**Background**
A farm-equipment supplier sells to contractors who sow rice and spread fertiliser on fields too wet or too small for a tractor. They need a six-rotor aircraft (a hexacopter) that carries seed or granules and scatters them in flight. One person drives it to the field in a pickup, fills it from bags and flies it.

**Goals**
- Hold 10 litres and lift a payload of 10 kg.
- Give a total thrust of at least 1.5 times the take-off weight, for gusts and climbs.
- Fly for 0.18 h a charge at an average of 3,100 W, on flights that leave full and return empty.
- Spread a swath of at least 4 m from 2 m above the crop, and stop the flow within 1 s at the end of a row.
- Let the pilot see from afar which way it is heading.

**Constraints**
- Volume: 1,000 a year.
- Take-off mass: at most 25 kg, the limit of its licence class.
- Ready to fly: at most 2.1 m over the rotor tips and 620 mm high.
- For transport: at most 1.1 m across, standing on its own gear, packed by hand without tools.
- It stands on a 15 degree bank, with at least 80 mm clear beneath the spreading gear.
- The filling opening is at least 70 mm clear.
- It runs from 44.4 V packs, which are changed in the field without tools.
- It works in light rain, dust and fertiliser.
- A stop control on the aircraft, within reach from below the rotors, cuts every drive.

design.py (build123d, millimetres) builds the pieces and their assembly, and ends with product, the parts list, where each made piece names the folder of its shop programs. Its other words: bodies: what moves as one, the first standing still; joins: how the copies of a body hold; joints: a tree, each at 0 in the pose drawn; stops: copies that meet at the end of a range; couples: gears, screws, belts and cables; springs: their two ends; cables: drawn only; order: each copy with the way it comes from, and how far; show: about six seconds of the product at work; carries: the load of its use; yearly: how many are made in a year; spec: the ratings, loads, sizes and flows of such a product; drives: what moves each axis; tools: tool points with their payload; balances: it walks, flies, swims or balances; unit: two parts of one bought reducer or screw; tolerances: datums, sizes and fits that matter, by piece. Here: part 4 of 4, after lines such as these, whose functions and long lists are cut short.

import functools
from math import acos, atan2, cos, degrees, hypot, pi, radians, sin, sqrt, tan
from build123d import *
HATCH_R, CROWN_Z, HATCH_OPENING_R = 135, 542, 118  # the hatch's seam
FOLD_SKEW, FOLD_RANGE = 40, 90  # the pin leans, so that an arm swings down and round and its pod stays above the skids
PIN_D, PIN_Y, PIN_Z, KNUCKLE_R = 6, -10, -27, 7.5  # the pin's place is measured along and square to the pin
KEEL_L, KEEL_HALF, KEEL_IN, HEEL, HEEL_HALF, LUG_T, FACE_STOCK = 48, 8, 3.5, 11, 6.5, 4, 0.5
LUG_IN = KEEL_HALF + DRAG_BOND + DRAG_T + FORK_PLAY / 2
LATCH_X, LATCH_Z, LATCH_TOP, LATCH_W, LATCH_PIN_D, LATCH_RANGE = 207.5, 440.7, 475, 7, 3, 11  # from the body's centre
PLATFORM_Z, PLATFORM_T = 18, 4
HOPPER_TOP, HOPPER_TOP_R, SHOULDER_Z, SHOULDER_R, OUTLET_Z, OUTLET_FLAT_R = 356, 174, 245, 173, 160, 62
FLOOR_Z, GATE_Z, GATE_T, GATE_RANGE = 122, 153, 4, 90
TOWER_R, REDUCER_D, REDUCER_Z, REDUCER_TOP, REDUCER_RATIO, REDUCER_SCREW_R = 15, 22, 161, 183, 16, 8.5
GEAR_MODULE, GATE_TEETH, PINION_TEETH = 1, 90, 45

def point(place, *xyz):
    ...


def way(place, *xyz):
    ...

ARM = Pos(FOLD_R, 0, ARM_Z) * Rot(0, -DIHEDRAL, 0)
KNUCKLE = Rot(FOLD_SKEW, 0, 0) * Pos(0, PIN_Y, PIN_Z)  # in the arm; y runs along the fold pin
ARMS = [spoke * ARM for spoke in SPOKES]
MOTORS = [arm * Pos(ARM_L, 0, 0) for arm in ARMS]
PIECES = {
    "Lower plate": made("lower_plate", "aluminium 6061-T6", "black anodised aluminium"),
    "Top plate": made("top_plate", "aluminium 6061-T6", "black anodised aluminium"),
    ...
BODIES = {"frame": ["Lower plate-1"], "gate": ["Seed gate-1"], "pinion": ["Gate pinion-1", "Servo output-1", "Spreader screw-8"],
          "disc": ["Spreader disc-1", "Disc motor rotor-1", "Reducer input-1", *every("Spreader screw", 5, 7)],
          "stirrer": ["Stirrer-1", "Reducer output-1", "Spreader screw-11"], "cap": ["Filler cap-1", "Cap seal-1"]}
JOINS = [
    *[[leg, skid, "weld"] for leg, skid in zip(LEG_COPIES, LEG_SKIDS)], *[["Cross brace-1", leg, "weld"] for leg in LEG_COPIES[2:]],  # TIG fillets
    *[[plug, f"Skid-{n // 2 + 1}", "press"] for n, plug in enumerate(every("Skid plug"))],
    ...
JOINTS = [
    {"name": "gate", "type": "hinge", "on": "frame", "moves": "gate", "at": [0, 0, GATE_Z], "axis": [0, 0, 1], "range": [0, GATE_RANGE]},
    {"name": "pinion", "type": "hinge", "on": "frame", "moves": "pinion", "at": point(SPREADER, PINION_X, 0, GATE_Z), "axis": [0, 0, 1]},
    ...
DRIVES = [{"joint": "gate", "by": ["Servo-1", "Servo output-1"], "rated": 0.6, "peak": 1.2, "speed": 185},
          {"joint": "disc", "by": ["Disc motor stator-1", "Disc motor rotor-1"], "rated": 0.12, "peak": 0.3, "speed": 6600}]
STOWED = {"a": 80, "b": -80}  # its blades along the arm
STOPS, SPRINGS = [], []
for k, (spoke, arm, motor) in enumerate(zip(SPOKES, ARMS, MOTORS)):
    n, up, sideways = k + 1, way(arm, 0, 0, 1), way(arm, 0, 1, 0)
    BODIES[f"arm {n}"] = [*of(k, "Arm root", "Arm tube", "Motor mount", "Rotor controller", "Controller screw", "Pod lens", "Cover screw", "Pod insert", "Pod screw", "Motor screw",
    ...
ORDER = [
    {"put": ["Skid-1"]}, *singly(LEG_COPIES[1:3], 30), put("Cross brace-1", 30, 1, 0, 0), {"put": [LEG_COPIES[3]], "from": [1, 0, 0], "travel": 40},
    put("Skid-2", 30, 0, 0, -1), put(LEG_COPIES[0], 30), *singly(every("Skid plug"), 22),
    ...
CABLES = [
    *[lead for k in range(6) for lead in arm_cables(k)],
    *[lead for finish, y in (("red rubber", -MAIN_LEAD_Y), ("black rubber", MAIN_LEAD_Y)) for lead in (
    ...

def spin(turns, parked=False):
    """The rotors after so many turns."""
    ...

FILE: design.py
product = {
    "name": "Seed-spreading hexacopter",
    "yearly": 1000,
    "pieces": PIECES,
    "bodies": BODIES,
    "joins": JOINS,
    "joints": JOINTS,
    "stops": STOPS,
    "springs": SPRINGS,
    "couples": [{"follows": "pinion", "drive": "gate", "ratio": -GATE_TEETH / PINION_TEETH, "between": ["Gate pinion-1", "Seed gate-1"]},
                {"follows": "stirrer", "drive": "disc", "ratio": 1 / REDUCER_RATIO, "between": ["Reducer output-1", "Reducer input-1"], "unit": True}],
    "drives": DRIVES,
    "tools": [{"on": "Hopper-1", "at": [0, 0, SHOULDER_Z], "payload_kg": 10}],
    "balances": True,
    "cables": CABLES,
    "order": ORDER,
    "carries": [{"on": ["Hopper-1"], "newtons": 100}],
    "tolerances": {name: {"general": "ISO 2768-mK", "features": [{"at": point(knuckle, PIN_D - 1, s * half, 0), "place": 0.02} for s in (-1, 1)]}
                   for name, knuckle, half in (("Root block", ARM * KNUCKLE, LUG_IN), ("Arm root", KNUCKLE, KEEL_HALF))},  # the faces that set the fork's play
    "show": [
        {"move": spin(2), "seconds": 1},
        {"move": {**spin(5), "disc": -720, "gate": GATE_RANGE}, "seconds": 1.2, "steady": True},
        {"move": {**spin(9), "disc": -1800}, "seconds": 1.5, "steady": True},
        {"move": {**spin(11, parked=True), "disc": -2160, "gate": 0}, "seconds": 1},
        {"move": {f"blade {n}{letter}": angle for n in range(1, 7) for letter, angle in STOWED.items()}, "seconds": 0.6},
        {"move": {f"latch {n}": LATCH_RANGE for n in range(1, 7)}, "seconds": 0.3},
        {"move": {f"fold {n}": FOLD_RANGE for n in range(1, 7)}, "seconds": 1},
    ],
    "spec": {
        "grams": 14400,  # an estimate: 9 kg airframe, 1.1 kg spreader and 4.3 kg battery
        "size": [None, None, CROWN_Z], "volts": 44.4, "watts": 3100, "run_hours": 0.18,
        "loads": [{"on": "Motor mount-1", "newtons": 88, "way": way(ARMS[0], 0, 0, 1), "at": point(MOTORS[0], 0, 0, PLATFORM_Z)}],
    },
}
